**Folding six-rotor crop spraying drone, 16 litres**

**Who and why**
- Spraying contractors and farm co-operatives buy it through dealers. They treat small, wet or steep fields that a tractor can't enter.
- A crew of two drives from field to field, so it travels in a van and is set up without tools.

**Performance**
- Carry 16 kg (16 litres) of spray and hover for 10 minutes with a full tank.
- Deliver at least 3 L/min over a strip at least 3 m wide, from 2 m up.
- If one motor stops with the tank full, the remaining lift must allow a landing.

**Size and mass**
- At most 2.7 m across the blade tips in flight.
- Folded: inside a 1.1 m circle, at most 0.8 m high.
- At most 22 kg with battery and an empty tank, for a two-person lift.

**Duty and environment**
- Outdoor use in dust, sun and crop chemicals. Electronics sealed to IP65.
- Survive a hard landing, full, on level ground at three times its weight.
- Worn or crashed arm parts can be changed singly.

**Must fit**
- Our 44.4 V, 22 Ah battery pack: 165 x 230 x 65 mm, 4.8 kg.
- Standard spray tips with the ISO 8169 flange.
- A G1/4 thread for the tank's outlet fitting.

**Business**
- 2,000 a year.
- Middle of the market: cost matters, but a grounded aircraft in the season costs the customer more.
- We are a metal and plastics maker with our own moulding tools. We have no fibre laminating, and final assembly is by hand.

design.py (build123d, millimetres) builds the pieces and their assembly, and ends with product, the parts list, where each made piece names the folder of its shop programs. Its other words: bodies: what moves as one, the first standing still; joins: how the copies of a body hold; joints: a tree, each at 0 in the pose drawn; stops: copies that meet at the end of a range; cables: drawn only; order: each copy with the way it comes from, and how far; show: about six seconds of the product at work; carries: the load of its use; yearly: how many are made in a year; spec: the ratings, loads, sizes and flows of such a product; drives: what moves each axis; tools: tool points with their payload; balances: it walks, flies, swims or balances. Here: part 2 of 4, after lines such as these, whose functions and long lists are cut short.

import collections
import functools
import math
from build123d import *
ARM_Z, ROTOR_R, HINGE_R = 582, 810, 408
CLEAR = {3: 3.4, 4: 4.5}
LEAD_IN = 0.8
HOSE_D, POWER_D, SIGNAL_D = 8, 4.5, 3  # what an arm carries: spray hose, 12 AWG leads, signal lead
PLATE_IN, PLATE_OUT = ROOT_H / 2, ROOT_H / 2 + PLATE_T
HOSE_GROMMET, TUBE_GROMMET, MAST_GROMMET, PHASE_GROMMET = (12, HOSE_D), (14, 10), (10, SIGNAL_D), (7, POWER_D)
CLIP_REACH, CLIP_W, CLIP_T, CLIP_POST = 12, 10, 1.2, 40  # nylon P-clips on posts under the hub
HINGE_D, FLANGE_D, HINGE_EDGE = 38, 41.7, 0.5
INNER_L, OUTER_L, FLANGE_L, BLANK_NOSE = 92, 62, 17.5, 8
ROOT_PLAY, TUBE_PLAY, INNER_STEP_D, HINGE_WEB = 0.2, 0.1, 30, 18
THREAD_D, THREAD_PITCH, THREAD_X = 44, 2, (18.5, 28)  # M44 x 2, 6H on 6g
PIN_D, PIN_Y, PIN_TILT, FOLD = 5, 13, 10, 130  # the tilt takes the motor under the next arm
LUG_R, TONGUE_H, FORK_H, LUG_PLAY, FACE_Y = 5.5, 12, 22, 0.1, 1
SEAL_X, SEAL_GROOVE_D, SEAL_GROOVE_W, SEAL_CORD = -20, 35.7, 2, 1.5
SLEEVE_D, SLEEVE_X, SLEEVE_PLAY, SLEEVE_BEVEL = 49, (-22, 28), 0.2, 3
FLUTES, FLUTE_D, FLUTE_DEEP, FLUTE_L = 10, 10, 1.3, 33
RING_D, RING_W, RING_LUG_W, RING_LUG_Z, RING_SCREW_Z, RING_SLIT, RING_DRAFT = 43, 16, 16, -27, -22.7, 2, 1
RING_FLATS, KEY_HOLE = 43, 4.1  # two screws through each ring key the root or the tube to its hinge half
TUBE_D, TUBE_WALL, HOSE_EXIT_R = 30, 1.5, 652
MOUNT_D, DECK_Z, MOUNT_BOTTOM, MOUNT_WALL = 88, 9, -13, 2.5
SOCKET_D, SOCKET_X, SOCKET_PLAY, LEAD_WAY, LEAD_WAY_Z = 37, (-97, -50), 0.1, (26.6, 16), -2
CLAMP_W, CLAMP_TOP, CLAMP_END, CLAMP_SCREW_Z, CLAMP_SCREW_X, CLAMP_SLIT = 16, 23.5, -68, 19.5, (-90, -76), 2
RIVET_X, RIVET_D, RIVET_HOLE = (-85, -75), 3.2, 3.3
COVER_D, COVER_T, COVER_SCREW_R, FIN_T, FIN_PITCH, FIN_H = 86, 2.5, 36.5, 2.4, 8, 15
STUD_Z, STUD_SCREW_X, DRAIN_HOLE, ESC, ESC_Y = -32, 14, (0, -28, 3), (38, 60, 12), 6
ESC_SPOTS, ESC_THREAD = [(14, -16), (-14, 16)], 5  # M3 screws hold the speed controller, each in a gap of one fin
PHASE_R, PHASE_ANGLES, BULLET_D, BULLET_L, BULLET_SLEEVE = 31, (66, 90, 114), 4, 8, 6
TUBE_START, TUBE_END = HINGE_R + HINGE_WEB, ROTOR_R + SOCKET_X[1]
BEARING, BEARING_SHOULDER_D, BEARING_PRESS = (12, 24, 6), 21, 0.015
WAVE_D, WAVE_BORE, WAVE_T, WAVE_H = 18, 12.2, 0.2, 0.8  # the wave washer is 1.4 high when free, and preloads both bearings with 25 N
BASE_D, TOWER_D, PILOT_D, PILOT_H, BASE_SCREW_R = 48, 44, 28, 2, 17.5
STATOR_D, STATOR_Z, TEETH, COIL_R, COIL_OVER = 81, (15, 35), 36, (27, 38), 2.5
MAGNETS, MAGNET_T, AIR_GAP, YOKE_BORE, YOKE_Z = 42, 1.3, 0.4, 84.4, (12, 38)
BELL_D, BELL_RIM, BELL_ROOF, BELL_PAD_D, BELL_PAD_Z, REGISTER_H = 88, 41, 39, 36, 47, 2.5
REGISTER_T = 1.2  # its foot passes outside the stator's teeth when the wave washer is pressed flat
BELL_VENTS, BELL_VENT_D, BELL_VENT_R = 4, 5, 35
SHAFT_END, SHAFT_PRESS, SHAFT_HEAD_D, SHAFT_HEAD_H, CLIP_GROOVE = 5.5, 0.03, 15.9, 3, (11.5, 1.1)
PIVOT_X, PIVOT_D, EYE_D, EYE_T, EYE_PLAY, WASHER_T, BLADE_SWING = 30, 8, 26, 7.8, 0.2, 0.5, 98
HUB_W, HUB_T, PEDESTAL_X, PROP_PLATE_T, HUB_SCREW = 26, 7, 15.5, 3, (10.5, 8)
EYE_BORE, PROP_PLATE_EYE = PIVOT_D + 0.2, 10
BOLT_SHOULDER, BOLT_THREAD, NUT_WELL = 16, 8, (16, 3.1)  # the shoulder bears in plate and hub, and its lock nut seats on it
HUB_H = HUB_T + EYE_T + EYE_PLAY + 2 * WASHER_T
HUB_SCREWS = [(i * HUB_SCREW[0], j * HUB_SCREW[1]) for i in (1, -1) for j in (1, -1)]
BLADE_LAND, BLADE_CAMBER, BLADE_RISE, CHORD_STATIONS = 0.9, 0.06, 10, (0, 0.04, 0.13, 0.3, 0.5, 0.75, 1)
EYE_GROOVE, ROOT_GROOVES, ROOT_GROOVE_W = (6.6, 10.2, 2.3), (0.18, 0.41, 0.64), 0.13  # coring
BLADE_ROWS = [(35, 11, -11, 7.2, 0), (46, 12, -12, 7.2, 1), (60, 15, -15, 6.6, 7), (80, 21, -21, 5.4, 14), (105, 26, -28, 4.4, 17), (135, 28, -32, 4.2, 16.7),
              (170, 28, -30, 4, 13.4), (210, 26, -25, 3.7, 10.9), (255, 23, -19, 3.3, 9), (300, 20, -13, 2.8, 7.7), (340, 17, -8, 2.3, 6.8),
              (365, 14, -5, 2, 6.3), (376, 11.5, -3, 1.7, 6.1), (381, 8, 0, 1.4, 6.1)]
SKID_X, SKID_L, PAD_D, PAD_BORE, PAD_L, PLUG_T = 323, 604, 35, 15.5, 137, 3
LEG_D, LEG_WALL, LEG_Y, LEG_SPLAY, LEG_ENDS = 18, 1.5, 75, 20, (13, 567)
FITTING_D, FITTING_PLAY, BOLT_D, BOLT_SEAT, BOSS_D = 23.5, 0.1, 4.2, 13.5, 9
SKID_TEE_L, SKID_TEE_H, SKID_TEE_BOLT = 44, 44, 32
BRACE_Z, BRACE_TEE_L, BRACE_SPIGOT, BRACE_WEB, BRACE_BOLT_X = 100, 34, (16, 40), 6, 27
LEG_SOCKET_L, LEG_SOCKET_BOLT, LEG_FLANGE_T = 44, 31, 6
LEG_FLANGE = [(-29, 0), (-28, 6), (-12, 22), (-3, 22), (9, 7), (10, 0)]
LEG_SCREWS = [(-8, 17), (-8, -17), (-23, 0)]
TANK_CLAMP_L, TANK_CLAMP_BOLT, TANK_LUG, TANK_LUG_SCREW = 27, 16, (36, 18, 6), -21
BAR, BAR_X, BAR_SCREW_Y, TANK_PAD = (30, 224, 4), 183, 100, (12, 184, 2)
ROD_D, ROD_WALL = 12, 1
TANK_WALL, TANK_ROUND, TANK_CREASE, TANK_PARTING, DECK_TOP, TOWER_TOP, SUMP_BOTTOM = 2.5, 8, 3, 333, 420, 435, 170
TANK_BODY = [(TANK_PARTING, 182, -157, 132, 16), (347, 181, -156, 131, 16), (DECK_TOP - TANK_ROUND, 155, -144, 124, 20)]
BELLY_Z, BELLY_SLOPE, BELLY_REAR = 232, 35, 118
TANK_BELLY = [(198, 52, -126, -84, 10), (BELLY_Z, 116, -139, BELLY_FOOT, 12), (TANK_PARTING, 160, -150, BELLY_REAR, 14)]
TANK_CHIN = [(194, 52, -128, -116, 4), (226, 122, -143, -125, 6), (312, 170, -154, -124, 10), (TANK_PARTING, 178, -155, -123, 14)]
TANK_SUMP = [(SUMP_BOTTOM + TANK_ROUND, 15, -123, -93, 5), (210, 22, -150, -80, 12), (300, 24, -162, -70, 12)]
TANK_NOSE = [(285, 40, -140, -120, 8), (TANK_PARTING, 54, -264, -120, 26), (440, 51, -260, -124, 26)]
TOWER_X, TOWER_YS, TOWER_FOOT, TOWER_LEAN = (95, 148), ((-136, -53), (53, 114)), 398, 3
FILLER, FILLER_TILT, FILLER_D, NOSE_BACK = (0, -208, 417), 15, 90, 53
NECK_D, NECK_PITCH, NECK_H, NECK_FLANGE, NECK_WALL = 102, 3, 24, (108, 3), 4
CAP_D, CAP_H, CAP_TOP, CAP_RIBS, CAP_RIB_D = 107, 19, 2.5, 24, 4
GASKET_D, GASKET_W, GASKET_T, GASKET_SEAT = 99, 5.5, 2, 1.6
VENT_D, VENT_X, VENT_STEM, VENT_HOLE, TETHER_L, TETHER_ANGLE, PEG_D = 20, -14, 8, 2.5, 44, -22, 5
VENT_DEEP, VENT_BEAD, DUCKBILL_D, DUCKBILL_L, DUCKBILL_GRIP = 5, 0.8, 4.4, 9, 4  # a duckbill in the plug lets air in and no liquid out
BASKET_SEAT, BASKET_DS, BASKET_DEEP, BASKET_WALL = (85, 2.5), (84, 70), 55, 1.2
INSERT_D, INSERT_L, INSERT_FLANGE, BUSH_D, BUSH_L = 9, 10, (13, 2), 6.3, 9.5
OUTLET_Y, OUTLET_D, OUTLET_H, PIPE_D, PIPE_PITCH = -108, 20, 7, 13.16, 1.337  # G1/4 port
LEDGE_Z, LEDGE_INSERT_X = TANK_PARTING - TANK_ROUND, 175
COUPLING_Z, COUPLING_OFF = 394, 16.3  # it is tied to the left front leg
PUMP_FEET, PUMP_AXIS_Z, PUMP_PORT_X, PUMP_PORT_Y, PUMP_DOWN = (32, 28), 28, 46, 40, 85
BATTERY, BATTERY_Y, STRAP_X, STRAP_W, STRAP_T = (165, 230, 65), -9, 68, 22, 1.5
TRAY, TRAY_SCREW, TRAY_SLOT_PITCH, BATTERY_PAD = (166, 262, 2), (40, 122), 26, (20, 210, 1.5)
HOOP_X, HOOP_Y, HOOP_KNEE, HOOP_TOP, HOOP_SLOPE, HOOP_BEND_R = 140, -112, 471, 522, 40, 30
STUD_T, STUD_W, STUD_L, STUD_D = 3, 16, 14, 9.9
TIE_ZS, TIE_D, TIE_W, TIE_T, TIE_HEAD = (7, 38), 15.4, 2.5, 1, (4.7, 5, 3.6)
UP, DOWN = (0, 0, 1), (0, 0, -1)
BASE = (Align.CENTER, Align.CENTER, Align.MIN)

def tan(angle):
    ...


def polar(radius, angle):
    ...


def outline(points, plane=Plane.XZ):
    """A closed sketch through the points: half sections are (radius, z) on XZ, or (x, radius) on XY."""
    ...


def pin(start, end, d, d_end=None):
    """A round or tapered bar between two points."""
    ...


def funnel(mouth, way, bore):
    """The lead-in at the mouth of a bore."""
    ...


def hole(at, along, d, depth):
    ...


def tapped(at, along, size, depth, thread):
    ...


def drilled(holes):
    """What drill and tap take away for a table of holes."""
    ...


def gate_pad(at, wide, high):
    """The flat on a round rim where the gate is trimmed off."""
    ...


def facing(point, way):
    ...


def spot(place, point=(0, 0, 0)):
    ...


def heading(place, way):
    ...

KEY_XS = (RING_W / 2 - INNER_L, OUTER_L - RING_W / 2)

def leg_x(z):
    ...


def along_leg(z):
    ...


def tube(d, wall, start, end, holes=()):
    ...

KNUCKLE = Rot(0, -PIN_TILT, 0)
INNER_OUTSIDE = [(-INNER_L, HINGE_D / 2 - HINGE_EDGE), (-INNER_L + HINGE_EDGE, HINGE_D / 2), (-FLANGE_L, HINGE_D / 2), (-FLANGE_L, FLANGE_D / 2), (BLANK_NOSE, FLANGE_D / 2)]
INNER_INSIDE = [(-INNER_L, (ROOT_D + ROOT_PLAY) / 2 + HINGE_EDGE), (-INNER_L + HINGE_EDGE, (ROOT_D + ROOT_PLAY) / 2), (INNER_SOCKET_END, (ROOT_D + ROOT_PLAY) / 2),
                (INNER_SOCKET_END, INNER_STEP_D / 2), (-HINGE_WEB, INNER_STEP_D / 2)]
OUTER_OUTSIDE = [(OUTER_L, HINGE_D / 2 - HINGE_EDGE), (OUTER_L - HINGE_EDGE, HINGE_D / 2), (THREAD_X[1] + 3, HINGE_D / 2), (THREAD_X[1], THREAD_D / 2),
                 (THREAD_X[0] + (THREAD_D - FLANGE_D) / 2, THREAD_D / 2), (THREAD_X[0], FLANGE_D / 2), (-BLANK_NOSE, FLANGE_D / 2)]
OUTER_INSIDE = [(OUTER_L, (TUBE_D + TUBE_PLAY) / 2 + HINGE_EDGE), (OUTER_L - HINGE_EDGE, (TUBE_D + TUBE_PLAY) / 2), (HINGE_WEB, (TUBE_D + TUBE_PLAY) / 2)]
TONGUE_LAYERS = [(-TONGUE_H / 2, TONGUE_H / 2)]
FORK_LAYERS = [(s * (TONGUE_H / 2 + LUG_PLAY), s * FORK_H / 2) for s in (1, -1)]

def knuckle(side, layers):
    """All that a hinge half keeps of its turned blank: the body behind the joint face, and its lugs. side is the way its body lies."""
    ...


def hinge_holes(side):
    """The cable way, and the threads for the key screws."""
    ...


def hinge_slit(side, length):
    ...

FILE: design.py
def make_inner_hinge():
    with BuildPart() as half:
        revolve(outline(INNER_OUTSIDE + [(BLANK_NOSE, 0), (-HINGE_WEB, 0)] + INNER_INSIDE[::-1], Plane.XY), Axis.X)
        left, right = SEAL_X - SEAL_GROOVE_W / 2, SEAL_X + SEAL_GROOVE_W / 2
        revolve(outline([(left, SEAL_GROOVE_D / 2), (right, SEAL_GROOVE_D / 2), (right, HINGE_D), (left, HINGE_D)], Plane.XY), Axis.X, mode=Mode.SUBTRACT)
        add(knuckle(-1, TONGUE_LAYERS), mode=Mode.INTERSECT)
        add(KNUCKLE * pin((0, PIN_Y, -FORK_H), (0, PIN_Y, FORK_H), PIN_D), mode=Mode.SUBTRACT)
        add(drilled(hinge_holes(-1)), mode=Mode.SUBTRACT)
        add(hinge_slit(-1, INNER_L), mode=Mode.SUBTRACT)
    return half.part


def make_outer_hinge():
    with BuildPart() as half:
        revolve(outline(OUTER_OUTSIDE + [(-BLANK_NOSE, 0), (HINGE_WEB, 0)] + OUTER_INSIDE[::-1], Plane.XY), Axis.X)
        add(knuckle(1, FORK_LAYERS), mode=Mode.INTERSECT)
        add(KNUCKLE * pin((0, PIN_Y, -FORK_H), (0, PIN_Y, FORK_H), PIN_D), mode=Mode.SUBTRACT)
        add(drilled(hinge_holes(1)), mode=Mode.SUBTRACT)
        add(hinge_slit(1, OUTER_L), mode=Mode.SUBTRACT)
    return half.part


SLEEVE_BORE, SLEEVE_LIP = FLANGE_D + SLEEVE_PLAY, HINGE_D + SLEEVE_PLAY
SLEEVE_OUTSIDE = [(SLEEVE_X[0], SLEEVE_D / 2 - SLEEVE_BEVEL), (SLEEVE_X[0] + SLEEVE_BEVEL, SLEEVE_D / 2), (SLEEVE_X[1] - HINGE_EDGE, SLEEVE_D / 2), (SLEEVE_X[1], SLEEVE_D / 2 - HINGE_EDGE)]
SLEEVE_INSIDE = [(-FLANGE_L, SLEEVE_BORE / 2), (-FLANGE_L, SLEEVE_LIP / 2 + 0.3), (-FLANGE_L - 0.3, SLEEVE_LIP / 2), (SLEEVE_X[0], SLEEVE_LIP / 2)]
SLEEVE_THREAD_END = THREAD_X[0] - THREAD_PITCH
FLUTE_R = (SLEEVE_D + FLUTE_D) / 2 - FLUTE_DEEP


def make_lock_sleeve():
    threaded = [(SLEEVE_X[1], THREAD_D / 2), (SLEEVE_THREAD_END, THREAD_D / 2), (SLEEVE_THREAD_END, SLEEVE_BORE / 2)]
    with BuildPart() as sleeve:
        revolve(outline(SLEEVE_OUTSIDE + threaded + SLEEVE_INSIDE, Plane.XY), Axis.X)
        with BuildSketch(Plane.YZ.offset(SLEEVE_X[0])):
            with PolarLocations(FLUTE_R, FLUTES):
                Circle(FLUTE_D / 2)
        extrude(amount=FLUTE_L, mode=Mode.SUBTRACT)
    return sleeve.part


def ring_outline(z, shrink):
    with BuildSketch(Plane.XY.offset(z)) as sketch:
        Circle(RING_D / 2 + 0.3 - shrink)
        Rectangle(RING_FLATS - 2 * shrink, 2 * RING_D, mode=Mode.INTERSECT)
        with Locations((0, RING_LUG_Z / 2)):
            RectangleRounded(RING_LUG_W - 2 * shrink, -RING_LUG_Z - 2 * shrink, 1.5 - shrink)
    return sketch.sketch


def ring_core():
    with BuildPart() as core:
        add(pin((0, 0, 0), (0, 0, RING_W), HINGE_D - 0.6, HINGE_D - 1.8))
        ends = [outline([(w, -15), (-w, -15), (-w, RING_LUG_Z - 2 * w), (w, RING_LUG_Z - 2 * w)], Plane.XY.offset(z))
                for z, w in ((0, RING_SLIT / 2 + 0.45), (RING_W, RING_SLIT / 2 - 0.45))]
        loft(ends, ruled=True)
    return core.part


def ring_casting():
    with BuildPart() as ring:
        loft([ring_outline(0, 0), ring_outline(RING_W, RING_W * tan(RING_DRAFT))], ruled=True)
        add(Rot(0, 0, 90) * gate_pad((RING_D / 2 + 0.4, 0, 1), 5, 2))
        add(ring_core(), mode=Mode.SUBTRACT)
    return ring.part


RING_SEAT = (RING_LUG_W / 2 - (RING_W / 2 - 2.75) * tan(RING_DRAFT), RING_SCREW_Z, RING_W / 2)
KEY_SEATS = [facing((s * (RING_FLATS / 2 - (RING_W / 2 - 3.8) * tan(RING_DRAFT)), 0, RING_W / 2), (s, 0, 0)) for s in (1, -1)]
RING_HOLES = [hole(RING_SEAT, (-1, 0, 0), CLEAR[3], RING_SEAT[0] - 0.3), tapped((0, *RING_SEAT[1:]), (-1, 0, 0), 3, 11, 9.5),
              *[hole(spot(seat), heading(seat, DOWN), CLEAR[4], 4) for seat in KEY_SEATS]]


def make_clamp_ring():
    with BuildPart() as ring:
        add(ring_casting())
        Hole(HINGE_D / 2)
        add(drilled(RING_HOLES), mode=Mode.SUBTRACT)
    return ring.part


TUBE_HOLES = [hole((0, s * TUBE_D / 2, radius - TUBE_START), (0, -s, 0), d, TUBE_WALL + 1) for s in (1, -1)
              for radius, d in [(HINGE_R + KEY_XS[1], KEY_HOLE), *[(ROTOR_R + x, RIVET_HOLE) for x in RIVET_X]]]
HOSE_HOLE = hole((TUBE_D / 2, 0, HOSE_EXIT_R - TUBE_START), (-1, 0, 0), TUBE_GROMMET[0], 5)


def make_front_arm_tube():
    return tube(TUBE_D, TUBE_WALL, 0, TUBE_END - TUBE_START, TUBE_HOLES)


def make_spray_arm_tube():
    return tube(TUBE_D, TUBE_WALL, 0, TUBE_END - TUBE_START, TUBE_HOLES + [HOSE_HOLE])


# ---------------------------------------------------------------- Power unit

COVER_SPOTS = [polar(COVER_SCREW_R, 45 + 90 * k) for k in range(4)]
BASE_SPOTS = [polar(BASE_SCREW_R, 45 + 90 * k) for k in range(4)]
PHASE_SPOTS = [polar(PHASE_R, a) for a in PHASE_ANGLES]
DECK_UNDER, ESC_TOP = DECK_Z - MOUNT_WALL, MOUNT_BOTTOM + ESC[2]
MOUNT_SOCKET, MOUNT_PILOT = TUBE_D + SOCKET_PLAY, PILOT_D + 0.1
SOCKET_CORE = (TUBE_D - 0.5, TUBE_D - 1.8)


@functools.cache
def mount_room():
    r = MOUNT_D / 2
    with BuildPart() as room:
        revolve(outline([(0, MOUNT_BOTTOM), (r - 2.5, MOUNT_BOTTOM), (r - 3.2, DECK_UNDER), (PILOT_D / 2 - 0.2, DECK_UNDER), (PILOT_D / 2 - 0.4, DECK_Z), (0, DECK_Z)]))
        with BuildSketch(Plane.XY.offset(DECK_UNDER)):
            with PolarLocations(COVER_SCREW_R + 5, 4, 45):
                SlotCenterToCenter(10, 7.2)
        extrude(amount=MOUNT_BOTTOM - DECK_UNDER, taper=1.5, mode=Mode.SUBTRACT)
        add([pin((x, y, DECK_UNDER), (x, y, DECK_Z), PHASE_GROMMET[0] + 0.2, PHASE_GROMMET[0]) for x, y in PHASE_SPOTS])
    return room.part


def socket_core():
    with BuildPart() as core:
        add(pin((SOCKET_X[0], 0, 0), (SOCKET_X[1] - 0.5, 0, 0), *SOCKET_CORE))
        add(funnel((SOCKET_X[0], 0, 0), (1, 0, 0), MOUNT_SOCKET))
        with BuildSketch(Plane.YZ.offset(SOCKET_X[1] - 1)):
            with Locations((0, LEAD_WAY_Z)):
                SlotOverall(*LEAD_WAY)
        extrude(amount=14, taper=2)
    return core.part


def clamp_slit():
    with BuildPart() as slit:
        ends = [outline([(SOCKET_X[0] - 1, w), (SOCKET_X[0] - 1, -w), (CLAMP_END + 6 + w, -w), (CLAMP_END + 6 + w, w)], Plane.XY.offset(z))
                for z, w in ((12, CLAMP_SLIT / 2 - 0.1), (CLAMP_TOP + 1, CLAMP_SLIT / 2 + 0.3))]
        loft(ends, ruled=True)
    return slit.part


@functools.cache
def mount_casting():
    r = MOUNT_D / 2
    with BuildPart() as mount:
        add(pin((SOCKET_X[0], 0, 0), (-r + 8, 0, 0), SOCKET_D))
        add([pin((0, 0, DECK_Z), (0, 0, CLAMP_TOP), MOUNT_D + 3, MOUNT_D + 5), pin((0, 0, MOUNT_BOTTOM), (0, 0, -SOCKET_D), COVER_D + 0.8, COVER_D + 3)], mode=Mode.SUBTRACT)
        revolve(outline([(0, MOUNT_BOTTOM), (r - 0.5, MOUNT_BOTTOM), (r, 0), (r - 0.3, DECK_Z), (0, DECK_Z)]))
        ends = [outline([(SOCKET_X[0], w), (SOCKET_X[0], -w), (CLAMP_END + w - 8, -w), (CLAMP_END + w - 8, w)], Plane.XY.offset(z))
                for z, w in [(z, CLAMP_W / 2 + (CLAMP_SCREW_Z - 2.75 - z) * tan(1)) for z in (14, CLAMP_TOP)]]
        loft(ends, ruled=True)
        add(gate_pad((r, 0, 0), 8, 4))
        add([mount_room(), socket_core(), clamp_slit()], mode=Mode.SUBTRACT)
    return mount.part


MOUNT_HOLES = [*[hole((x, y, DECK_Z), DOWN, CLEAR[4], MOUNT_WALL + 1) for x, y in BASE_SPOTS],
               *[tapped((x, y, MOUNT_BOTTOM), UP, 3, 9.5, 7) for x, y in COVER_SPOTS],
               *[hole((x, s * SOCKET_D / 2, 0), (0, -s, 0), RIVET_HOLE, 5.5) for s in (1, -1) for x in RIVET_X],
               *[hole((x, CLAMP_W / 2, CLAMP_SCREW_Z), (0, -1, 0), CLEAR[3], CLAMP_W / 2 - 0.3) for x in CLAMP_SCREW_X],
               *[tapped((x, 0, CLAMP_SCREW_Z), (0, -1, 0), 3, 11, 9.5) for x in CLAMP_SCREW_X]]


def make_motor_mount():
    with BuildPart() as mount:
        add(mount_casting())
        add([pin((SOCKET_X[0], 0, 0), (SOCKET_X[1], 0, 0), MOUNT_SOCKET), pin((0, 0, DECK_UNDER), (0, 0, DECK_Z), MOUNT_PILOT)], mode=Mode.SUBTRACT)
        add(drilled(MOUNT_HOLES), mode=Mode.SUBTRACT)
    return mount.part


@functools.cache
def cover_casting():
    under = MOUNT_BOTTOM - COVER_T
    with BuildPart() as cover:
        for k in range(-4, 5):
            y, w = k * FIN_PITCH, FIN_T / 2
            extrude(outline([(y - w, under), (y + w, under), (y + w - 0.45, under - FIN_H), (y - w + 0.45, under - FIN_H)], Plane.YZ), COVER_D / 2, both=True)
        revolve(outline([(0, under), (COVER_D / 2 - 2, under), (COVER_D / 2 - 3, under - 3), (18, under - FIN_H + 1), (0, under - FIN_H + 1)]), mode=Mode.INTERSECT)
        add([pin((x, y, under), (x, y, under - FIN_H), 9, 10.5) for x, y in COVER_SPOTS + ESC_SPOTS], mode=Mode.SUBTRACT)
        add([pin((x, 0, under), (x, 0, STUD_Z), 8, 7) for x in (STUD_SCREW_X, -STUD_SCREW_X)])
        add([pin((0, 0, MOUNT_BOTTOM), (0, 0, under), COVER_D, COVER_D - 0.4), gate_pad((COVER_D / 2 + 0.1, 0, under + COVER_T / 2), 9, COVER_T)])
    return cover.part


COVER_HOLES = [*[hole((x, y, MOUNT_BOTTOM), DOWN, CLEAR[3], COVER_T + 1) for x, y in COVER_SPOTS + ESC_SPOTS], hole((*DRAIN_HOLE[:2], MOUNT_BOTTOM), DOWN, DRAIN_HOLE[2], COVER_T + 1),
               *[tapped((s * STUD_SCREW_X, 0, STUD_Z), UP, 4, 12, 9) for s in (1, -1)]]


def make_finned_cover():
    with BuildPart() as cover:
        add(cover_casting())
        add(drilled(COVER_HOLES), mode=Mode.SUBTRACT)
    return cover.part


def make_speed_controller():
    """Its three phase sockets slide onto the motor's plugs as the cover is shut."""
    with BuildPart() as esc:
        with BuildSketch():
            with Locations((0, ESC_Y)):
                RectangleRounded(ESC[0], ESC[1], 6)
        extrude(amount=ESC[2])
        chamfer(esc.faces().sort_by(Axis.Z)[-1].edges(), 1)
        with Locations(*[(x, y, ESC[2]) for x, y in PHASE_SPOTS]):
            CounterSinkHole(BULLET_D / 2, BULLET_D / 2 + 0.5, BULLET_L + 0.5, 90)
        add([pin((x, y, 0), (x, y, ESC_THREAD), 3) for x, y in ESC_SPOTS], mode=Mode.SUBTRACT)
    return esc.part


BULLET_TOP = DECK_UNDER - 2


def make_phase_plug():
    r, sleeve = BULLET_D / 2, BULLET_TOP - ESC_TOP
    with BuildPart() as plug:
        revolve(outline([(0, -BULLET_L), (r - LEAD_IN, -BULLET_L), (r, LEAD_IN - BULLET_L), (r, 0), (BULLET_SLEEVE / 2, 0), (BULLET_SLEEVE / 2, sleeve), (0, sleeve)]))
    return plug.part


PILOT_Z, TOWER_Z = DECK_Z - PILOT_H, STATOR_Z[1]
BEARING_ZS = (DECK_Z, TOWER_Z - BEARING[2])
BASE_TOWER = [(TOWER_D / 2 - 0.5, TOWER_Z), (TOWER_D / 2, TOWER_Z - 0.5), (TOWER_D / 2, STATOR_Z[0]), (BASE_D / 2, STATOR_Z[0]), (BASE_D / 2, DECK_Z)]
BASE_PILOT = [(PILOT_D / 2 - 0.4, PILOT_Z), (PILOT_D / 2, PILOT_Z + 0.4), (PILOT_D / 2, DECK_Z)]
SEAT_R = (BEARING[1] - BEARING_PRESS) / 2
UPPER_SEAT = [(SEAT_R + 0.4, TOWER_Z), (SEAT_R, TOWER_Z - 0.4), (SEAT_R, BEARING_ZS[1]), (BEARING_SHOULDER_D / 2, BEARING_ZS[1])]
LOWER_SEAT = [(SEAT_R + 0.4, PILOT_Z), (SEAT_R, PILOT_Z + 0.4), (SEAT_R, DECK_Z + BEARING[2]), (BEARING_SHOULDER_D / 2, DECK_Z + BEARING[2])]
BASE_HOLES = [tapped((x, y, DECK_Z), UP, 4, 12, 9) for x, y in BASE_SPOTS]


def make_motor_base():
    with BuildPart() as base:
        revolve(outline(BASE_TOWER + BASE_PILOT[::-1] + LOWER_SEAT + UPPER_SEAT[::-1]))
        add(drilled(BASE_HOLES), mode=Mode.SUBTRACT)
    return base.part


def make_motor_stator():
    low, high = STATOR_Z
    with BuildPart() as stator:
        with BuildSketch(Plane.XY.offset(low)):
            Circle(STATOR_D / 2)
            Circle(STATOR_D / 2 - 1.5, mode=Mode.SUBTRACT)
            with PolarLocations(STATOR_D / 2, TEETH, 180 / TEETH):
                Rectangle(5, 1.6, mode=Mode.SUBTRACT)
            with PolarLocations((STATOR_D / 2 + COIL_R[0]) / 2 - 1, TEETH):
                Rectangle(STATOR_D / 2 - COIL_R[0] + 1, 2.6)
            Circle(COIL_R[0] - 1)
            Circle(TOWER_D / 2 + 0.02, mode=Mode.SUBTRACT)
        extrude(amount=high - low)
    return stator.part


def make_motor_winding():
    low, high = STATOR_Z
    with BuildPart() as winding:
        with BuildSketch(Plane.XY.offset(low - COIL_OVER)):
            with PolarLocations(0, TEETH):
                Polygon((COIL_R[0], -2.1), (COIL_R[1], -3), (COIL_R[1], 3), (COIL_R[0], 2.1), align=None)
        extrude(amount=high - low + 2 * COIL_OVER)
        with BuildSketch(Plane.XY.offset(low)):
            with PolarLocations(sum(COIL_R) / 2, TEETH):
                Rectangle(COIL_R[1] - COIL_R[0] + 1, 2.6)
        extrude(amount=high - low, mode=Mode.SUBTRACT)
        with BuildSketch(Plane.XY.offset(low - COIL_OVER)):
            Circle(COIL_R[0] + 2)
            Circle(COIL_R[0] - 1, mode=Mode.SUBTRACT)
        extrude(amount=COIL_OVER - 0.5)
    return winding.part


def make_motor_rotor():
    with BuildPart() as rotor:
        add(tube(BELL_D, (BELL_D - YOKE_BORE) / 2, *YOKE_Z))
        with BuildSketch(Plane.XY.offset(STATOR_Z[0])):
            with PolarLocations(STATOR_D / 2 + AIR_GAP + (MAGNET_T + 0.2) / 2, MAGNETS):
                Rectangle(MAGNET_T + 0.2, 5)
        extrude(amount=STATOR_Z[1] - STATOR_Z[0])
    return rotor.part


REGISTER_D, BELL_NOSE_D, BELL_NOSE_Z, BELL_CORE_D = YOKE_BORE - 0.04, 17.2, TOWER_Z + WAVE_H, 10.4


@functools.cache
def bell_casting(stock=0.0):
    """The bell; stock is what the lathe takes off its register, nose and propeller pad, and the bore is cored."""
    rim, foot, r = YOKE_Z[1] - stock, YOKE_Z[1] - REGISTER_H, REGISTER_D / 2
    section = [(BELL_CORE_D / 2, BELL_PAD_Z + stock), (BELL_PAD_D / 2 - stock / (BELL_PAD_Z - BELL_RIM - 1.5), BELL_PAD_Z + stock), (BELL_PAD_D / 2 + 1, BELL_RIM + 1.5),
               (BELL_PAD_D / 2 + 4, BELL_RIM + 0.5), (BELL_D / 2 - 1, BELL_RIM), (BELL_D / 2 - 0.1, BELL_RIM - 0.8), (BELL_D / 2, rim), (r + 1.4 * stock, rim), (r + stock, foot),
               (r - REGISTER_T, foot), (r - 2.8, BELL_ROOF), (BELL_PAD_D / 2, BELL_ROOF), (BELL_PAD_D / 2 - 1.5, BELL_PAD_Z - 3), (9, BELL_PAD_Z - 3),
               (BELL_NOSE_D / 2, BELL_NOSE_Z - stock), (BELL_CORE_D / 2 + 0.5, BELL_NOSE_Z - stock)]
    with BuildPart() as bell:
        revolve(outline(section))
        with BuildSketch(Plane.XY.offset(BELL_PAD_Z - 2)):
            for x, y in HUB_SCREWS:
                SlotCenterPoint((0.9 * x, 0.9 * y), (x, y), 7.6)
        extrude(amount=BELL_ROOF - BELL_PAD_Z + 1, taper=3)
        for x, y in [polar(BELL_VENT_R, 360 / BELL_VENTS * k) for k in range(BELL_VENTS)]:
            add(pin((x, y, BELL_ROOF - 0.5), (x, y, BELL_RIM + 1), BELL_VENT_D + 0.4, BELL_VENT_D), mode=Mode.SUBTRACT)
    return bell.part


BELL_HOLES = [tapped((x, y, BELL_PAD_Z), DOWN, 4, 12, 10.5) for x, y in HUB_SCREWS]


def make_motor_bell():
    with BuildPart() as bell:
        add(bell_casting())
        Hole(BEARING[0] / 2)
        add(pin((0, 0, BELL_PAD_Z), (0, 0, BELL_PAD_Z - 0.4), BEARING[0] + 0.8, BEARING[0]), mode=Mode.SUBTRACT)
        add(drilled(BELL_HOLES), mode=Mode.SUBTRACT)
    return bell.part


SHAFT_PROFILE = [(BEARING[0] / 2 - 0.5, SHAFT_END), (BEARING[0] / 2, SHAFT_END + 0.5), (BEARING[0] / 2, BELL_NOSE_Z), ((BEARING[0] + SHAFT_PRESS) / 2, BELL_NOSE_Z + 0.5),
                 ((BEARING[0] + SHAFT_PRESS) / 2, BELL_PAD_Z), (SHAFT_HEAD_D / 2, BELL_PAD_Z), (SHAFT_HEAD_D / 2, BELL_PAD_Z + SHAFT_HEAD_H)]
CLIP_Z = DECK_Z - 1


def make_motor_shaft():
    with BuildPart() as shaft:
        revolve(outline([(0, SHAFT_END), *SHAFT_PROFILE, (0, BELL_PAD_Z + SHAFT_HEAD_H)]))
        add(tube(SHAFT_HEAD_D, (SHAFT_HEAD_D - CLIP_GROOVE[0]) / 2, CLIP_Z, CLIP_Z + CLIP_GROOVE[1]), mode=Mode.SUBTRACT)
    return shaft.part


def hub_outline():
    with BuildSketch() as sketch:
        SlotCenterToCenter(2 * PIVOT_X, HUB_W)
    return sketch.sketch


HUB_BORE = SHAFT_HEAD_D + 0.1


def make_propeller_hub():
    with BuildPart() as hub:
        extrude(hub_outline(), HUB_T)
        Box(2 * PEDESTAL_X, HUB_W, HUB_H, align=BASE)
        Hole(HUB_BORE / 2)
        add(funnel((0, 0, 0), UP, HUB_BORE), mode=Mode.SUBTRACT)
        with Locations(*HUB_SCREWS):
            Hole(CLEAR[4] / 2)
        with GridLocations(2 * PIVOT_X, 0, 2, 1):
            Hole(PIVOT_D / 2)
            Cylinder(NUT_WELL[0] / 2, NUT_WELL[1], align=BASE, mode=Mode.SUBTRACT)
    return hub.part


def make_propeller_plate():
    with BuildPart() as plate:
        extrude(hub_outline(), PROP_PLATE_T)
        Hole(PROP_PLATE_EYE / 2)
        with Locations(*HUB_SCREWS):
            Hole(CLEAR[4] / 2)
        with GridLocations(2 * PIVOT_X, 0, 2, 1):
            Hole(PIVOT_D / 2)
    return plate.part


def blade_edges(row):
    """Leading and trailing edge of a blade row, as (y, z)."""
    radius, lead, trail, _, pitch = row
    rise = BLADE_RISE * ((radius - BLADE_ROWS[0][0]) / (BLADE_ROWS[-1][0] - BLADE_ROWS[0][0])) ** 2
    return [(y, rise + (y - 0.3 * lead) * tan(pitch)) for y in (lead, trail)]


def camber_line(row):
    (y0, z0), (y1, z1) = blade_edges(row)
    camber = BLADE_CAMBER * (y0 - y1) * min(row[4] / 6, 1)
    return [(y0 + u * (y1 - y0), z0 + u * (z1 - z0) + 4 * camber * u * (1 - u)) for u in CHORD_STATIONS]


def airfoil(row):
    halves = [BLADE_LAND / 2 + 1.3 * (row[3] - BLADE_LAND) * math.sqrt(u) * (1 - u) for u in CHORD_STATIONS]
    skins = [[(y, z + side * half) for (y, z), half in zip(camber_line(row), halves)] for side in (1, -1)]
    with BuildSketch(Plane.YZ.offset(row[0] - PIVOT_X)) as sketch:
        with BuildLine():
            Spline(*skins[0])
            Line(skins[0][-1], skins[1][-1])
            Spline(*skins[1][::-1])
            Line(skins[1][0], skins[0][0])
        make_face()
    return sketch.sketch


def root_groove(u):
    """Cores the thick root from below, at this share of the chord, and runs out where the blade is thin."""
    sections = []
    for row, drop in zip(BLADE_ROWS[:5], (0.4, 0.4, 0.3, 0.2, 3)):
        line = camber_line(row)
        y, w = line[0][0] + u * (line[-1][0] - line[0][0]), ROOT_GROOVE_W * (row[1] - row[2]) / 2
        (ya, za), (yb, zb) = next(pair for pair in zip(line, line[1:]) if pair[1][0] < y)
        corners = [(v, za + (zb - za) * (v - ya) / (yb - ya) - drop) for v in (y - w, y + w)]
        corners += [(v + flare, z - 7) for (v, z), flare in zip(corners[::-1], (0.5, -0.5))]
        sections.append(outline(corners, Plane.YZ.offset(row[0] - PIVOT_X)))
    with BuildPart() as groove:
        loft(sections, ruled=True)
        add(pin((0, 0, 1), (0, 0, -8), 2 * EYE_GROOVE[0] + 3, 2 * EYE_GROOVE[0] + 2), mode=Mode.SUBTRACT)
    return groove.part


def make_ccw_blade():
    with BuildPart() as piece:
        loft([airfoil(row) for row in BLADE_ROWS])
        revolve(outline([(0, -EYE_T / 2), (EYE_D / 2 - 0.2, -EYE_T / 2), (EYE_D / 2, 0), (EYE_D / 2 - 0.2, EYE_T / 2), (0, EYE_T / 2)]))
        add(gate_pad((-EYE_D / 2 - 0.1, 0, 0), 5, 4))
        inner, outer, deep = EYE_GROOVE
        for s in (1, -1):
            revolve(outline([(inner, s * EYE_T / 2), (inner + 0.2, s * (EYE_T / 2 - deep)), (outer - 0.2, s * (EYE_T / 2 - deep)), (outer, s * EYE_T / 2)]), mode=Mode.SUBTRACT)
        add([root_groove(u) for u in ROOT_GROOVES], mode=Mode.SUBTRACT)
        Hole(EYE_BORE / 2)
    return piece.part


def make_cw_blade():
    with BuildPart() as piece:
        mirror(make_ccw_blade(), Plane.XZ)
    return piece.part


# ---------------------------------------------------------------- Landing gear

SPLAY = Rot(0, -LEG_SPLAY, 0)
LEG_UP = heading(SPLAY, UP)
FIT_BORE = LEG_D + FITTING_PLAY
BAR_Z = LEDGE_Z - INSERT_FLANGE[1] - BAR[2]


def on_leg(s):
    return tuple(s * v for v in LEG_UP)


def bolt_bosses(at):
    """Seats for the head and nut of a cross bolt along y."""
    return [pin(at, (at[0], s * BOLT_SEAT, at[2]), BOSS_D + 1.5, BOSS_D) for s in (1, -1)]


def cross_hole(at, seat=BOLT_SEAT, d=BOLT_D):
    return hole((at[0], seat, at[2]), (0, -1, 0), d, 2 * seat + 1)


def cored(mouth, end, bore):
    """The tapered hole that is cast where the drill follows, with its lead-in."""
    way = Vector(end) - Vector(mouth)
    return pin(mouth, end, bore - 0.6, bore - 0.6 - 2 * way.length * tan(1.5)).fuse(funnel(mouth, way, bore))


def fitting(casting, holes):
    with BuildPart() as piece:
        add(casting)
        add(drilled(holes), mode=Mode.SUBTRACT)
    return piece.part


def drafted_flange(half_outline, thick):
    """A flat-topped flange under z = 0 whose underside rises away from the parting at y = 0."""
    wide = max(y for _, y in half_outline) + 1
    with BuildPart() as flange:
        extrude(outline(half_outline + [(x, -y) for x, y in half_outline[-2:0:-1]], Plane.XY), thick + 2, dir=DOWN)
        extrude(outline([(wide, 0), (wide, -thick), (0, -thick - wide * tan(1.5)), (-wide, -thick), (-wide, 0)], Plane.YZ), 50, both=True, mode=Mode.INTERSECT)
    return flange.part


LEG_STOP = along_leg(ARM_Z - PLATE_OUT) - LEG_ENDS[1]
SOCKET_CORES = [cored(on_leg(-LEG_SOCKET_L), on_leg(-LEG_STOP - 1), FIT_BORE), pin(on_leg(-LEG_STOP - 1), on_leg(6), 15, 14)]
LEG_SOCKET_HOLES = [hole(on_leg(-LEG_SOCKET_L), LEG_UP, FIT_BORE, LEG_SOCKET_L - LEG_STOP), cross_hole(on_leg(-LEG_SOCKET_BOLT)),
                    *[tapped((x, y, 0), DOWN, 4, 9.5, 8) for x, y in LEG_SCREWS]]


def leg_socket_casting():
    with BuildPart() as socket:
        add(pin(on_leg(-LEG_SOCKET_L), on_leg(6), FITTING_D))
        split(bisect_by=Plane.XY, keep=Keep.BOTTOM)
        add(drafted_flange(LEG_FLANGE, LEG_FLANGE_T))
        add(bolt_bosses(on_leg(-LEG_SOCKET_BOLT)))
        add(SOCKET_CORES, mode=Mode.SUBTRACT)
    return socket.part


def make_leg_socket():
    return fitting(leg_socket_casting(), LEG_SOCKET_HOLES)


CLAMP_CORE = cored(on_leg(-TANK_CLAMP_L), on_leg(6), FIT_BORE)
TANK_CLAMP_HOLES = [hole(on_leg(-TANK_CLAMP_L), LEG_UP, FIT_BORE, TANK_CLAMP_L + 6), cross_hole(on_leg(-TANK_CLAMP_BOLT)), tapped((TANK_LUG_SCREW, 0, 0), DOWN, 4, 9.5, 8)]


def tank_clamp_casting():
    reach, wide, thick = TANK_LUG
    with BuildPart() as clamp:
        add(pin(on_leg(-TANK_CLAMP_L), on_leg(6), FITTING_D))
        split(bisect_by=Plane.XY, keep=Keep.BOTTOM)
        add(drafted_flange([(-reach, 0), (1 - reach, wide / 2 - 2), (0, wide / 2), (1, 0)], thick))
        add(bolt_bosses(on_leg(-TANK_CLAMP_BOLT)))
        add(CLAMP_CORE, mode=Mode.SUBTRACT)
    return clamp.part


def make_tank_clamp():
    return fitting(tank_clamp_casting(), TANK_CLAMP_HOLES)


BRACE_TEE_CORES = [cored(on_leg(s * BRACE_TEE_L / 2), (0, 0, 0), FIT_BORE) for s in (1, -1)]
BRACE_TEE_HOLES = [hole(on_leg(-BRACE_TEE_L / 2), LEG_UP, FIT_BORE, BRACE_TEE_L + 1), cross_hole((0, 0, 0)), hole((-BRACE_BOLT_X, 0, STUD_D / 2), DOWN, 3.2, STUD_D + 1)]


def brace_tee_casting():
    with BuildPart() as tee:
        root, tip = BRACE_SPIGOT
        revolve(outline([(-tip, 0), (-tip, STUD_D / 2 - 1), (1 - tip, STUD_D / 2), (-root, STUD_D / 2), (-root, ROD_D / 2 + 0.5), (-6, ROD_D - 2), (-6, 0)], Plane.XY), Axis.X)
        Box(3 * tip, BRACE_WEB, BRACE_TEE_L, mode=Mode.INTERSECT)
        add(pin(on_leg(-BRACE_TEE_L / 2), on_leg(BRACE_TEE_L / 2), FITTING_D))
        add(bolt_bosses((0, 0, 0)))
        add(BRACE_TEE_CORES, mode=Mode.SUBTRACT)
    return tee.part


def make_brace_tee():
    return fitting(brace_tee_casting(), BRACE_TEE_HOLES)


SKID_TEE_CORES = [*[cored((s * SKID_TEE_L / 2, 0, 0), (0, 0, 0), FIT_BORE) for s in (1, -1)], cored((0, 0, SKID_TEE_H), (0, 0, LEG_ENDS[0] + 1), FIT_BORE),
                  pin((0, 0, LEG_ENDS[0] + 1), (0, 0, 5), 15, 14)]

SKID_TEE_HOLES = [hole((-SKID_TEE_L / 2, 0, 0), (1, 0, 0), FIT_BORE, SKID_TEE_L + 1), hole((0, 0, SKID_TEE_H), DOWN, FIT_BORE, SKID_TEE_H - LEG_ENDS[0]),
                  cross_hole((0, 0, 0)), cross_hole((0, 0, SKID_TEE_BOLT))]


def skid_tee_casting():
    with BuildPart() as tee:
        add(pin((-SKID_TEE_L / 2, 0, 0), (SKID_TEE_L / 2, 0, 0), FITTING_D + 0.5))
        add(pin((0, 0, 0), (0, 0, SKID_TEE_H), FITTING_D))
        add(bolt_bosses((0, 0, 0)) + bolt_bosses((0, 0, SKID_TEE_BOLT)))
        add(SKID_TEE_CORES, mode=Mode.SUBTRACT)
    return tee.part


def make_skid_tee():
    return fitting(skid_tee_casting(), SKID_TEE_HOLES)


def tube_hole(z, d=LEG_D, size=BOLT_D):
    return cross_hole((0, 0, z), d / 2, size)


BOLT_STATIONS = (along_leg(ARM_Z - PLATE_OUT) - LEG_SOCKET_BOLT, along_leg(BAR_Z) - TANK_CLAMP_BOLT, along_leg(BRACE_Z))
REAR_LEG_HOLES = [hole((LEG_D / 2, 0, SKID_TEE_BOLT), (-1, 0, 0), BOLT_D, LEG_D + 1), *map(tube_hole, BOLT_STATIONS[:2])]
FRONT_LEG_HOLES = REAR_LEG_HOLES + [tube_hole(BOLT_STATIONS[2])]
SKID_HOLES = [tube_hole(s * LEG_Y) for s in (1, -1)]
BRACE_END = leg_x(BRACE_Z) - BRACE_SPIGOT[0] - 0.5
BRACE_HOLES = [tube_hole(s * (leg_x(BRACE_Z) - BRACE_BOLT_X), ROD_D, 3.2) for s in (1, -1)]


def make_front_leg():
    return tube(LEG_D, LEG_WALL, *LEG_ENDS, FRONT_LEG_HOLES)


def make_rear_leg():
    return tube(LEG_D, LEG_WALL, *LEG_ENDS, REAR_LEG_HOLES)


def make_skid():
    return tube(LEG_D, LEG_WALL, -SKID_L / 2, SKID_L / 2, SKID_HOLES)


def make_cross_brace():
    return tube(ROD_D, ROD_WALL, -BRACE_END, BRACE_END, BRACE_HOLES)


PAD_WALL = (PAD_D - PAD_BORE) / 2


def make_skid_sleeve():
    return tube(PAD_D, PAD_WALL, -PAD_L, 0)


def make_skid_plug():
    r = LEG_D / 2 - LEG_WALL + 0.25
    with BuildPart() as plug:
        revolve(outline([(0, PLUG_T), (LEG_D / 2 - 1.5, PLUG_T), (LEG_D / 2, PLUG_T - 1.5), (LEG_D / 2, 0), (r, 0), (r, -10), (r - 1, -12), (r - 2, -12), (r - 2, 0), (0, 0)]))
    return plug.part


BAR_HOLES = [hole((x - BAR_X, s * y, BAR[2]), DOWN, CLEAR[4], BAR[2] + 1) for x, y in ((LEDGE_INSERT_X, BAR_SCREW_Y), (leg_x(BAR_Z) + TANK_LUG_SCREW, LEG_Y)) for s in (1, -1)]


def make_tank_bar():
    with BuildPart() as bar:
        Box(*BAR, align=BASE)
        add(drilled(BAR_HOLES), mode=Mode.SUBTRACT)
    return bar.part


def make_tank_pad():
    with BuildPart() as pad:
        Box(*TANK_PAD, align=BASE)
    return pad.part


# ---------------------------------------------------------------- Tank and battery

FILLER_SEAT = Pos(*FILLER) * Rot(FILLER_TILT, 0, 0)
PUMP_FACE = Pos(0, BELLY_REAR, TANK_PARTING) * Rot(BELLY_SLOPE - 180, 0, 0) * Pos(0, PUMP_DOWN, TANK_ROUND)
OUTLET_SEAT = facing((0, OUTLET_Y, SUMP_BOTTOM), DOWN)


def tank_lump(rows, inset, x=0, cuts=()):
    corners = [(x + side * u, y, z) for z, half, front, rear, cut in rows for side in (1, -1)
               for u, y in ((half - cut, front), (half, front + cut), (half, rear - cut), (half - cut, rear))]
    with BuildPart() as lump:
        ConvexPolyhedron(corners)
        for plane in cuts:
            split(bisect_by=plane, keep=Keep.BOTTOM)
        offset(amount=TANK_ROUND - inset)
    return lump.part


@functools.cache
def tank_body(inset):
    seat = Plane(FILLER_SEAT).offset(-TANK_ROUND)
    nose_back = Plane(seat.from_local_coords((0, NOSE_BACK, 0)), z_dir=(0, 1, 0.3))
    half, middle = (TOWER_X[1] - TOWER_X[0]) / 2, sum(TOWER_X) / 2
    with BuildPart() as body:
        for rows in (TANK_BODY, TANK_BELLY, TANK_CHIN, TANK_SUMP):
            add(tank_lump(rows, inset))
        add(tank_lump(TANK_NOSE, inset, cuts=(seat, nose_back)))
        for front, rear in TOWER_YS:
            rows = [(TOWER_FOOT, half + TOWER_LEAN, front - TOWER_LEAN, rear + TOWER_LEAN, 6), (TOWER_TOP - TANK_ROUND, half, front, rear, 5)]
            add([tank_lump(rows, inset, s * middle) for s in (1, -1)])
        fillet(body.edges(), TANK_CREASE + inset)
    return body.part


def on_front(rows, x, z):
    """A frame on the front face between two rows of a lump."""
    (z0, _, y0, *_), (z1, _, y1, *_) = rows
    normal = Vector(0, z0 - z1, y1 - y0).normalized()
    return facing(Vector(x, y0 + (y1 - y0) * (z - z0) / (z1 - z0), z) + normal * TANK_ROUND, normal)


LEDGE_INSERTS = [facing((i * LEDGE_INSERT_X, j * BAR_SCREW_Y, LEDGE_Z), DOWN) for i in (1, -1) for j in (1, -1)]
PUMP_INSERTS = [PUMP_FACE * Pos(i * PUMP_FEET[0], j * PUMP_FEET[1]) for i in (1, -1) for j in (1, -1)]
TRAY_INSERTS = [Pos(i * TRAY_SCREW[0], BATTERY_Y + j * TRAY_SCREW[1], DECK_TOP) for i in (1, -1) for j in (1, -1)]
HOOP_INSERTS = [Pos(i * HOOP_X, HOOP_Y + j * STUD_SCREW_X, TOWER_TOP) for i in (1, -1) for j in (1, -1)]
SPARE_INSERTS = [place for s in (1, -1) for place in (Pos(s * 102, -124, TOWER_TOP), on_front(TANK_BODY[1:], s * 87, 387), *[on_front(TANK_CHIN[1:3], s * 40, z) for z in (233, 250)])]
INSERTS = LEDGE_INSERTS + PUMP_INSERTS + TRAY_INSERTS + HOOP_INSERTS + SPARE_INSERTS
TANK_HOLES = [hole(spot(place), heading(place, DOWN), d, TANK_WALL + 1) for place, d in [(p, INSERT_D) for p in INSERTS] + [(OUTLET_SEAT, OUTLET_D)]]


def make_tank():
    with BuildPart() as tank:
        add(tank_body(0))
        add(tank_body(TANK_WALL), mode=Mode.SUBTRACT)
        add(FILLER_SEAT * pin((0, 0, 1), (0, 0, -TANK_WALL - 1), FILLER_D), mode=Mode.SUBTRACT)
        add(drilled(TANK_HOLES), mode=Mode.SUBTRACT)
    return tank.part


def make_tank_insert():
    r, (wide, thick) = INSERT_D / 2 + 0.02, INSERT_FLANGE  # the shank rubs in its hole as it is spun in
    with BuildPart() as insert:
        revolve(outline([(BUSH_D / 2, thick), (wide / 2, thick), (wide / 2, 0), (r, 0), (r, 1 - INSERT_L), (r - 1, -INSERT_L), (0, -INSERT_L), (0, thick - BUSH_L), (BUSH_D / 2, thick - BUSH_L)]))
    return insert.part


def make_insert_bush():
    return tube(BUSH_D, (BUSH_D - 4) / 2, INSERT_FLANGE[1] - BUSH_L, INSERT_FLANGE[1])


NECK_THREAD_Z, NECK_LEAD_D = (NECK_FLANGE[1] + 1.5 * NECK_PITCH, NECK_H - 2), NECK_D - 3.8


def filler_neck(stock=0.0):
    """A spigot centres it in the tank, and a ledge carries the basket. stock is the draft that the lathe takes off before it cuts the thread."""
    r, bore, (wide, thick) = NECK_D / 2, NECK_D / 2 - NECK_WALL, NECK_FLANGE
    spigot, ledge, seat = FILLER_D / 2 - 0.15, BASKET_SEAT[0] / 2, BASKET_SEAT[1]
    with BuildPart() as neck:
        revolve(outline([(ledge - 0.1, -TANK_WALL), (spigot - 0.5, -TANK_WALL), (spigot, 0), (wide / 2, 0), (wide / 2, thick), (r + 3 * stock, thick), (r + stock, NECK_THREAD_Z[1]),
                         (NECK_LEAD_D / 2, NECK_THREAD_Z[1]), (NECK_LEAD_D / 2 - 0.1, NECK_H), (bore, NECK_H), (bore - 0.4, seat), (ledge, seat)]))
    return neck.part


def make_filler_neck():
    return filler_neck()


def make_filler_basket():
    """The cap keeps it on its ledge by two lifting tabs. The mesh over its windows isn't drawn"""
    top, foot, rim = BASKET_DS[0] / 2, BASKET_DS[1] / 2, NECK_D / 2 - NECK_WALL - 0.8
    with BuildPart() as basket:
        revolve(outline([(0, -BASKET_DEEP), (foot, -BASKET_DEEP), (top, 0), (rim, 0), (rim, 2), (top - BASKET_WALL, 2), (foot - BASKET_WALL, BASKET_WALL - BASKET_DEEP), (0, BASKET_WALL - BASKET_DEEP)]))
        with Locations((0, 0, -BASKET_DEEP / 2)), PolarLocations(foot, 8):
            Box(foot / 2, 22, BASKET_DEEP - 10, mode=Mode.SUBTRACT)
        with PolarLocations(top - 0.5, 2):
            Box(1.5, 12, NECK_H + GASKET_SEAT - BASKET_SEAT[1] - 0.5, align=BASE)
    return basket.part


CAP_UNDER = NECK_H + GASKET_SEAT
CAP_Z = CAP_UNDER + CAP_TOP
CAP_RIM, CAP_BORE, CAP_THREAD_END = CAP_Z - CAP_H, NECK_D - 1.08 * NECK_PITCH, NECK_THREAD_Z[1] + 0.4


def cap_moulding():
    r, rim = CAP_D / 2, CAP_RIM
    with BuildPart() as cap:
        revolve(outline([(0, CAP_UNDER), (CAP_BORE / 2 - 0.1, CAP_UNDER), (CAP_BORE / 2 + 0.1, rim), (r, rim), (r - 0.6, CAP_Z - 0.5), (r - 2, CAP_Z + 0.8), (r - 6, CAP_Z + 0.8),
                         (r - 6.8, CAP_Z), (0, CAP_Z)]))
        for k in range(CAP_RIBS):
            x, y = polar(r - 0.6, 360 / CAP_RIBS * k)
            add(pin((x, y, rim), (x, y, CAP_Z - 3), CAP_RIB_D + 0.6, CAP_RIB_D - 0.6))
        add(pin((VENT_X + TETHER_L, 0, CAP_Z), (VENT_X + TETHER_L, 0, CAP_Z + 3), PEG_D))
        with Locations((VENT_X, 0)):
            Hole(VENT_STEM / 2)
    return cap.part


def make_filler_cap():
    with BuildPart() as cap:
        add(cap_moulding())
        add(pin((0, 0, CAP_RIM), (0, 0, CAP_THREAD_END), NECK_D), mode=Mode.SUBTRACT)
    return cap.part


def make_cap_gasket():
    return tube(GASKET_D, GASKET_W, 0, GASKET_T)


def make_vent_plug():
    with BuildPart() as plug:
        with BuildSketch():
            Rectangle(TETHER_L, 5, align=(Align.MIN, Align.CENTER))
            with Locations((TETHER_L, 0)):
                Circle(9)
                Circle(PEG_D / 2 - 0.1, mode=Mode.SUBTRACT)
        extrude(amount=2)
        revolve(outline([(0, -VENT_DEEP), (VENT_STEM / 2 - 0.6, -VENT_DEEP), (VENT_STEM / 2 + VENT_BEAD, -CAP_TOP - 0.5), (VENT_STEM / 2 + VENT_BEAD, -CAP_TOP),
                         (VENT_STEM / 2 + 0.15, -CAP_TOP), (VENT_STEM / 2 + 0.15, 0), (VENT_D / 2, 0), (VENT_D / 2, 3), (VENT_D / 2 - 2, 4.5), (4, 5), (3.5, 10), (0, 10)]))
        Hole(VENT_HOLE / 2)
        add(pin((0, 0, -VENT_DEEP), (0, 0, DUCKBILL_GRIP - VENT_DEEP), DUCKBILL_D - 0.3), mode=Mode.SUBTRACT)
    return plug.part


def make_vent_valve():
    """A duckbill, with its lips shut."""
    r = DUCKBILL_D / 2
    with BuildPart() as valve:
        revolve(outline([(0, -DUCKBILL_L), (r, -DUCKBILL_L), (r, 0), (VENT_HOLE / 2, 0), (VENT_HOLE / 2, -DUCKBILL_GRIP), (0, 1 - DUCKBILL_L)]))
        for s in (1, -1):
            extrude(outline([(s * r, -DUCKBILL_GRIP), (s * 0.5, -DUCKBILL_L), (s * r, -DUCKBILL_L)]), r, both=True, mode=Mode.SUBTRACT)
        with Locations((0, 0, -DUCKBILL_L)):
            Box(0.05, VENT_HOLE, DUCKBILL_L - DUCKBILL_GRIP - 0.5, align=BASE, mode=Mode.SUBTRACT)
    return valve.part


def make_tank_outlet():
    r = OUTLET_D / 2
    with BuildPart() as outlet:
        revolve(outline([(PIPE_D / 2, OUTLET_H), (r + 2, OUTLET_H), (r + 2, 3), (r + 5, 3), (r + 5, 0), (r, 0), (r, -TANK_WALL), (PIPE_D / 2, -TANK_WALL)]))
    return outlet.part


def strainer(d, length, foot_d, foot_l, window):
    """A thimble with four windows, on a flange or a spigot. The mesh over the windows isn't drawn"""
    bore = min(d, foot_d) / 2 - 0.8
    with BuildPart() as thimble:
        revolve(outline([(bore, -foot_l), (foot_d / 2, -foot_l), (foot_d / 2, 0), (d / 2, 0), (d / 2, length), (0, length), (0, length - 1), (bore, length - 1)]))
        with Locations((0, 0, 2)), PolarLocations(0, 2, 0, 180):
            Box(2 * d, window, length - 3, align=BASE, mode=Mode.SUBTRACT)
    return thimble.part


def make_suction_strainer():
    """It stands in the elbow, and comes out of the tank with it."""
    return strainer(10.5, 26, ELBOW_BORE, 5, 5.5)


def push_in_port(reach, r):
    """Half the outline of a push-in port, from its release collar inward."""
    return [(reach, 0), (reach, r + 3.3), (reach - 1.5, r + 3.3), (reach - 1.5, r + 1.2), (reach - 3, r + 1.2), (reach - 3, r + 3), (5, r + 3), (3, r + 2)]


def push_in(reach, hoses, branch=False):
    """The body of a push-in fitting along x, for these two hoses; a tee has its branch along y."""
    first, second = hoses[0] / 2, hoses[1] / 2
    with BuildPart() as body:
        revolve(outline([(-x, r) for x, r in push_in_port(reach, first)] + push_in_port(reach, second)[::-1], Plane.XY), Axis.X)
        if branch:
            revolve(outline([(r, x) for x, r in push_in_port(reach, first)[:-2]] + [(first + 3, 9), (first + 1, 9), (first + 1, 0), (0, 0)], Plane.XY), Axis.Y)
            add([pin((0, 0, 0), (0, reach, 0), 2 * first - 2.6), pin((0, 10, 0), (0, reach, 0), 2 * first)], mode=Mode.SUBTRACT)
        add([pin((-reach, 0, 0), (reach, 0, 0), 2 * second - 2), pin((-reach, 0, 0), (-6, 0, 0), 2 * first), pin((6, 0, 0), (reach, 0, 0), 2 * second)], mode=Mode.SUBTRACT)
    return body.part


TEE_REACH, REDUCER_REACH, ELBOW_REACH, ELBOW_Z, ELBOW_BORE = 23, 18, 27, 16, 8.5


def make_outlet_elbow():
    with BuildPart() as elbow:
        with BuildSketch():
            RegularPolygon(8.5, 6, major_radius=False)
        extrude(amount=5.5)
        add([pin((0, 0, -7), (0, 0, 0), PIPE_D), pin((0, 0, 5), (0, 0, ELBOW_Z + 8.5), 15.5)])
        revolve(outline([(x, ELBOW_Z + r) for x, r in push_in_port(ELBOW_REACH, 5) + [(0, 7), (0, 0)]]), Axis((0, 0, ELBOW_Z), (1, 0, 0)))
        add([pin((0, 0, -7), (0, 0, ELBOW_Z + 4.5), ELBOW_BORE), pin((0, 0, ELBOW_Z), (ELBOW_REACH, 0, ELBOW_Z), 8), pin((10, 0, ELBOW_Z), (ELBOW_REACH, 0, ELBOW_Z), 10)], mode=Mode.SUBTRACT)
    return elbow.part


def make_hose_tee():
    return push_in(TEE_REACH, (8, 8), branch=True)


def make_hose_reducer():
    return push_in(REDUCER_REACH, (8, 6))


def make_hose_coupling():
    return push_in(REDUCER_REACH, (8, 8))


METER_REACH = 30


def make_flow_meter():
    with BuildPart() as meter:
        Cylinder(18, 24)
        fillet(meter.edges(), 3)
        add(pin((-METER_REACH, 0, 0), (METER_REACH, 0, 0), 15))
        add(pin((-METER_REACH, 0, 0), (METER_REACH, 0, 0), 8), mode=Mode.SUBTRACT)
        add([pin((s * 17, 0, 0), (s * METER_REACH, 0, 0), 10) for s in (1, -1)], mode=Mode.SUBTRACT)
    return meter.part


SUCTION_D, HOSE_WALL, HOSE_GRIP = 10, 1.25, 12


def hung_hose(d, start, end, *via):
    """Polyurethane tube as it hangs between two ports; each port's z points out of its mouth."""
    first, last = (Vector(heading(port, UP)) for port in (start, end))
    with BuildPart() as hose:
        with BuildLine():
            Line(start.position - first * HOSE_GRIP, start.position + first * 2)
            Spline(start.position + first * 2, *via, end.position + last * 2, tangents=(first, -last))
            Line(end.position + last * 2, end.position - last * HOSE_GRIP)
        with BuildSketch(Plane(start.position - first * HOSE_GRIP, z_dir=first)):
            Circle(d / 2)
            Circle(d / 2 - HOSE_WALL, mode=Mode.SUBTRACT)
        sweep()
    return hose.part


def make_outlet_hose():
    return hung_hose(SUCTION_D, AT_ELBOW * facing((ELBOW_REACH, 0, ELBOW_Z), (1, 0, 0)), AT_METER * facing((-METER_REACH, 0, 0), (-1, 0, 0)), (62, -109, 133), (108, -97, 121))


def make_pump_hose():
    return hung_hose(SUCTION_D, AT_METER * facing((METER_REACH, 0, 0), (1, 0, 0)), AT_PUMP * facing((PUMP_PORT_X, PUMP_PORT_Y, PUMP_AXIS_Z), (1, 0, 0)))


def make_delivery_hose():
    return hung_hose(HOSE_D, AT_PUMP * facing((-PUMP_PORT_X, PUMP_PORT_Y, PUMP_AXIS_Z), (-1, 0, 0)), AT_COUPLING * LINE_MOUTHS[0], (-160, 0, 245), (-211, -44, 330))


def make_riser_hose():
    return hung_hose(HOSE_D, AT_COUPLING * LINE_MOUTHS[1], AT_TEES[0] * TEE_MOUTHS[1])


def make_right_hose():
    return hung_hose(HOSE_D, AT_TEES[1] * TEE_MOUTHS[2], AT_TEES[2] * TEE_MOUTHS[2])


def make_left_hose():
    return hung_hose(HOSE_D, AT_TEES[0] * TEE_MOUTHS[2], AT_TEES[1] * TEE_MOUTHS[0])


def make_p_clip():
    """Drawn shut, with its screw hole on the origin."""
    r = HOSE_D / 2 + CLIP_T
    with BuildPart() as clip:
        with BuildSketch(Plane.XZ):
            with Locations((CLIP_REACH, 0)):
                Rectangle(CLIP_REACH + CLIP_W / 2, 2 * CLIP_T, align=(Align.MAX, Align.MIN))
            with Locations((CLIP_REACH, r)):
                Circle(r)
                Circle(HOSE_D / 2, mode=Mode.SUBTRACT)
        extrude(amount=CLIP_W / 2, both=True)
        Hole(2.2)
    return clip.part


COUPLING_R = HOSE_D / 2 + 2


def make_leg_tie():
    """Round the left front leg and the coupling that lies behind it."""
    with BuildPart() as tie:
        for grow, mode in ((TIE_T, Mode.ADD), (0, Mode.SUBTRACT)):
            with BuildSketch():
                leg, hose, slant = LEG_D / 2 + grow, COUPLING_R + grow, math.degrees(math.asin((LEG_D / 2 - COUPLING_R) / COUPLING_OFF))
                (x0, y0), (x1, y1) = polar(leg, slant), polar(hose, slant)
                Polygon((x0, y0), (x1, COUPLING_OFF + y1), (-x1, COUPLING_OFF + y1), (-x0, y0), align=None)
                Circle(leg)
                with Locations((0, COUPLING_OFF)):
                    Circle(hose)
            extrude(amount=TIE_W / 2, both=True, mode=mode)
        with Locations((0, COUPLING_OFF + COUPLING_R + TIE_T / 2 + TIE_HEAD[2] / 2, 0)):
            Box(TIE_HEAD[1], TIE_HEAD[2], TIE_HEAD[0])
    return tie.part
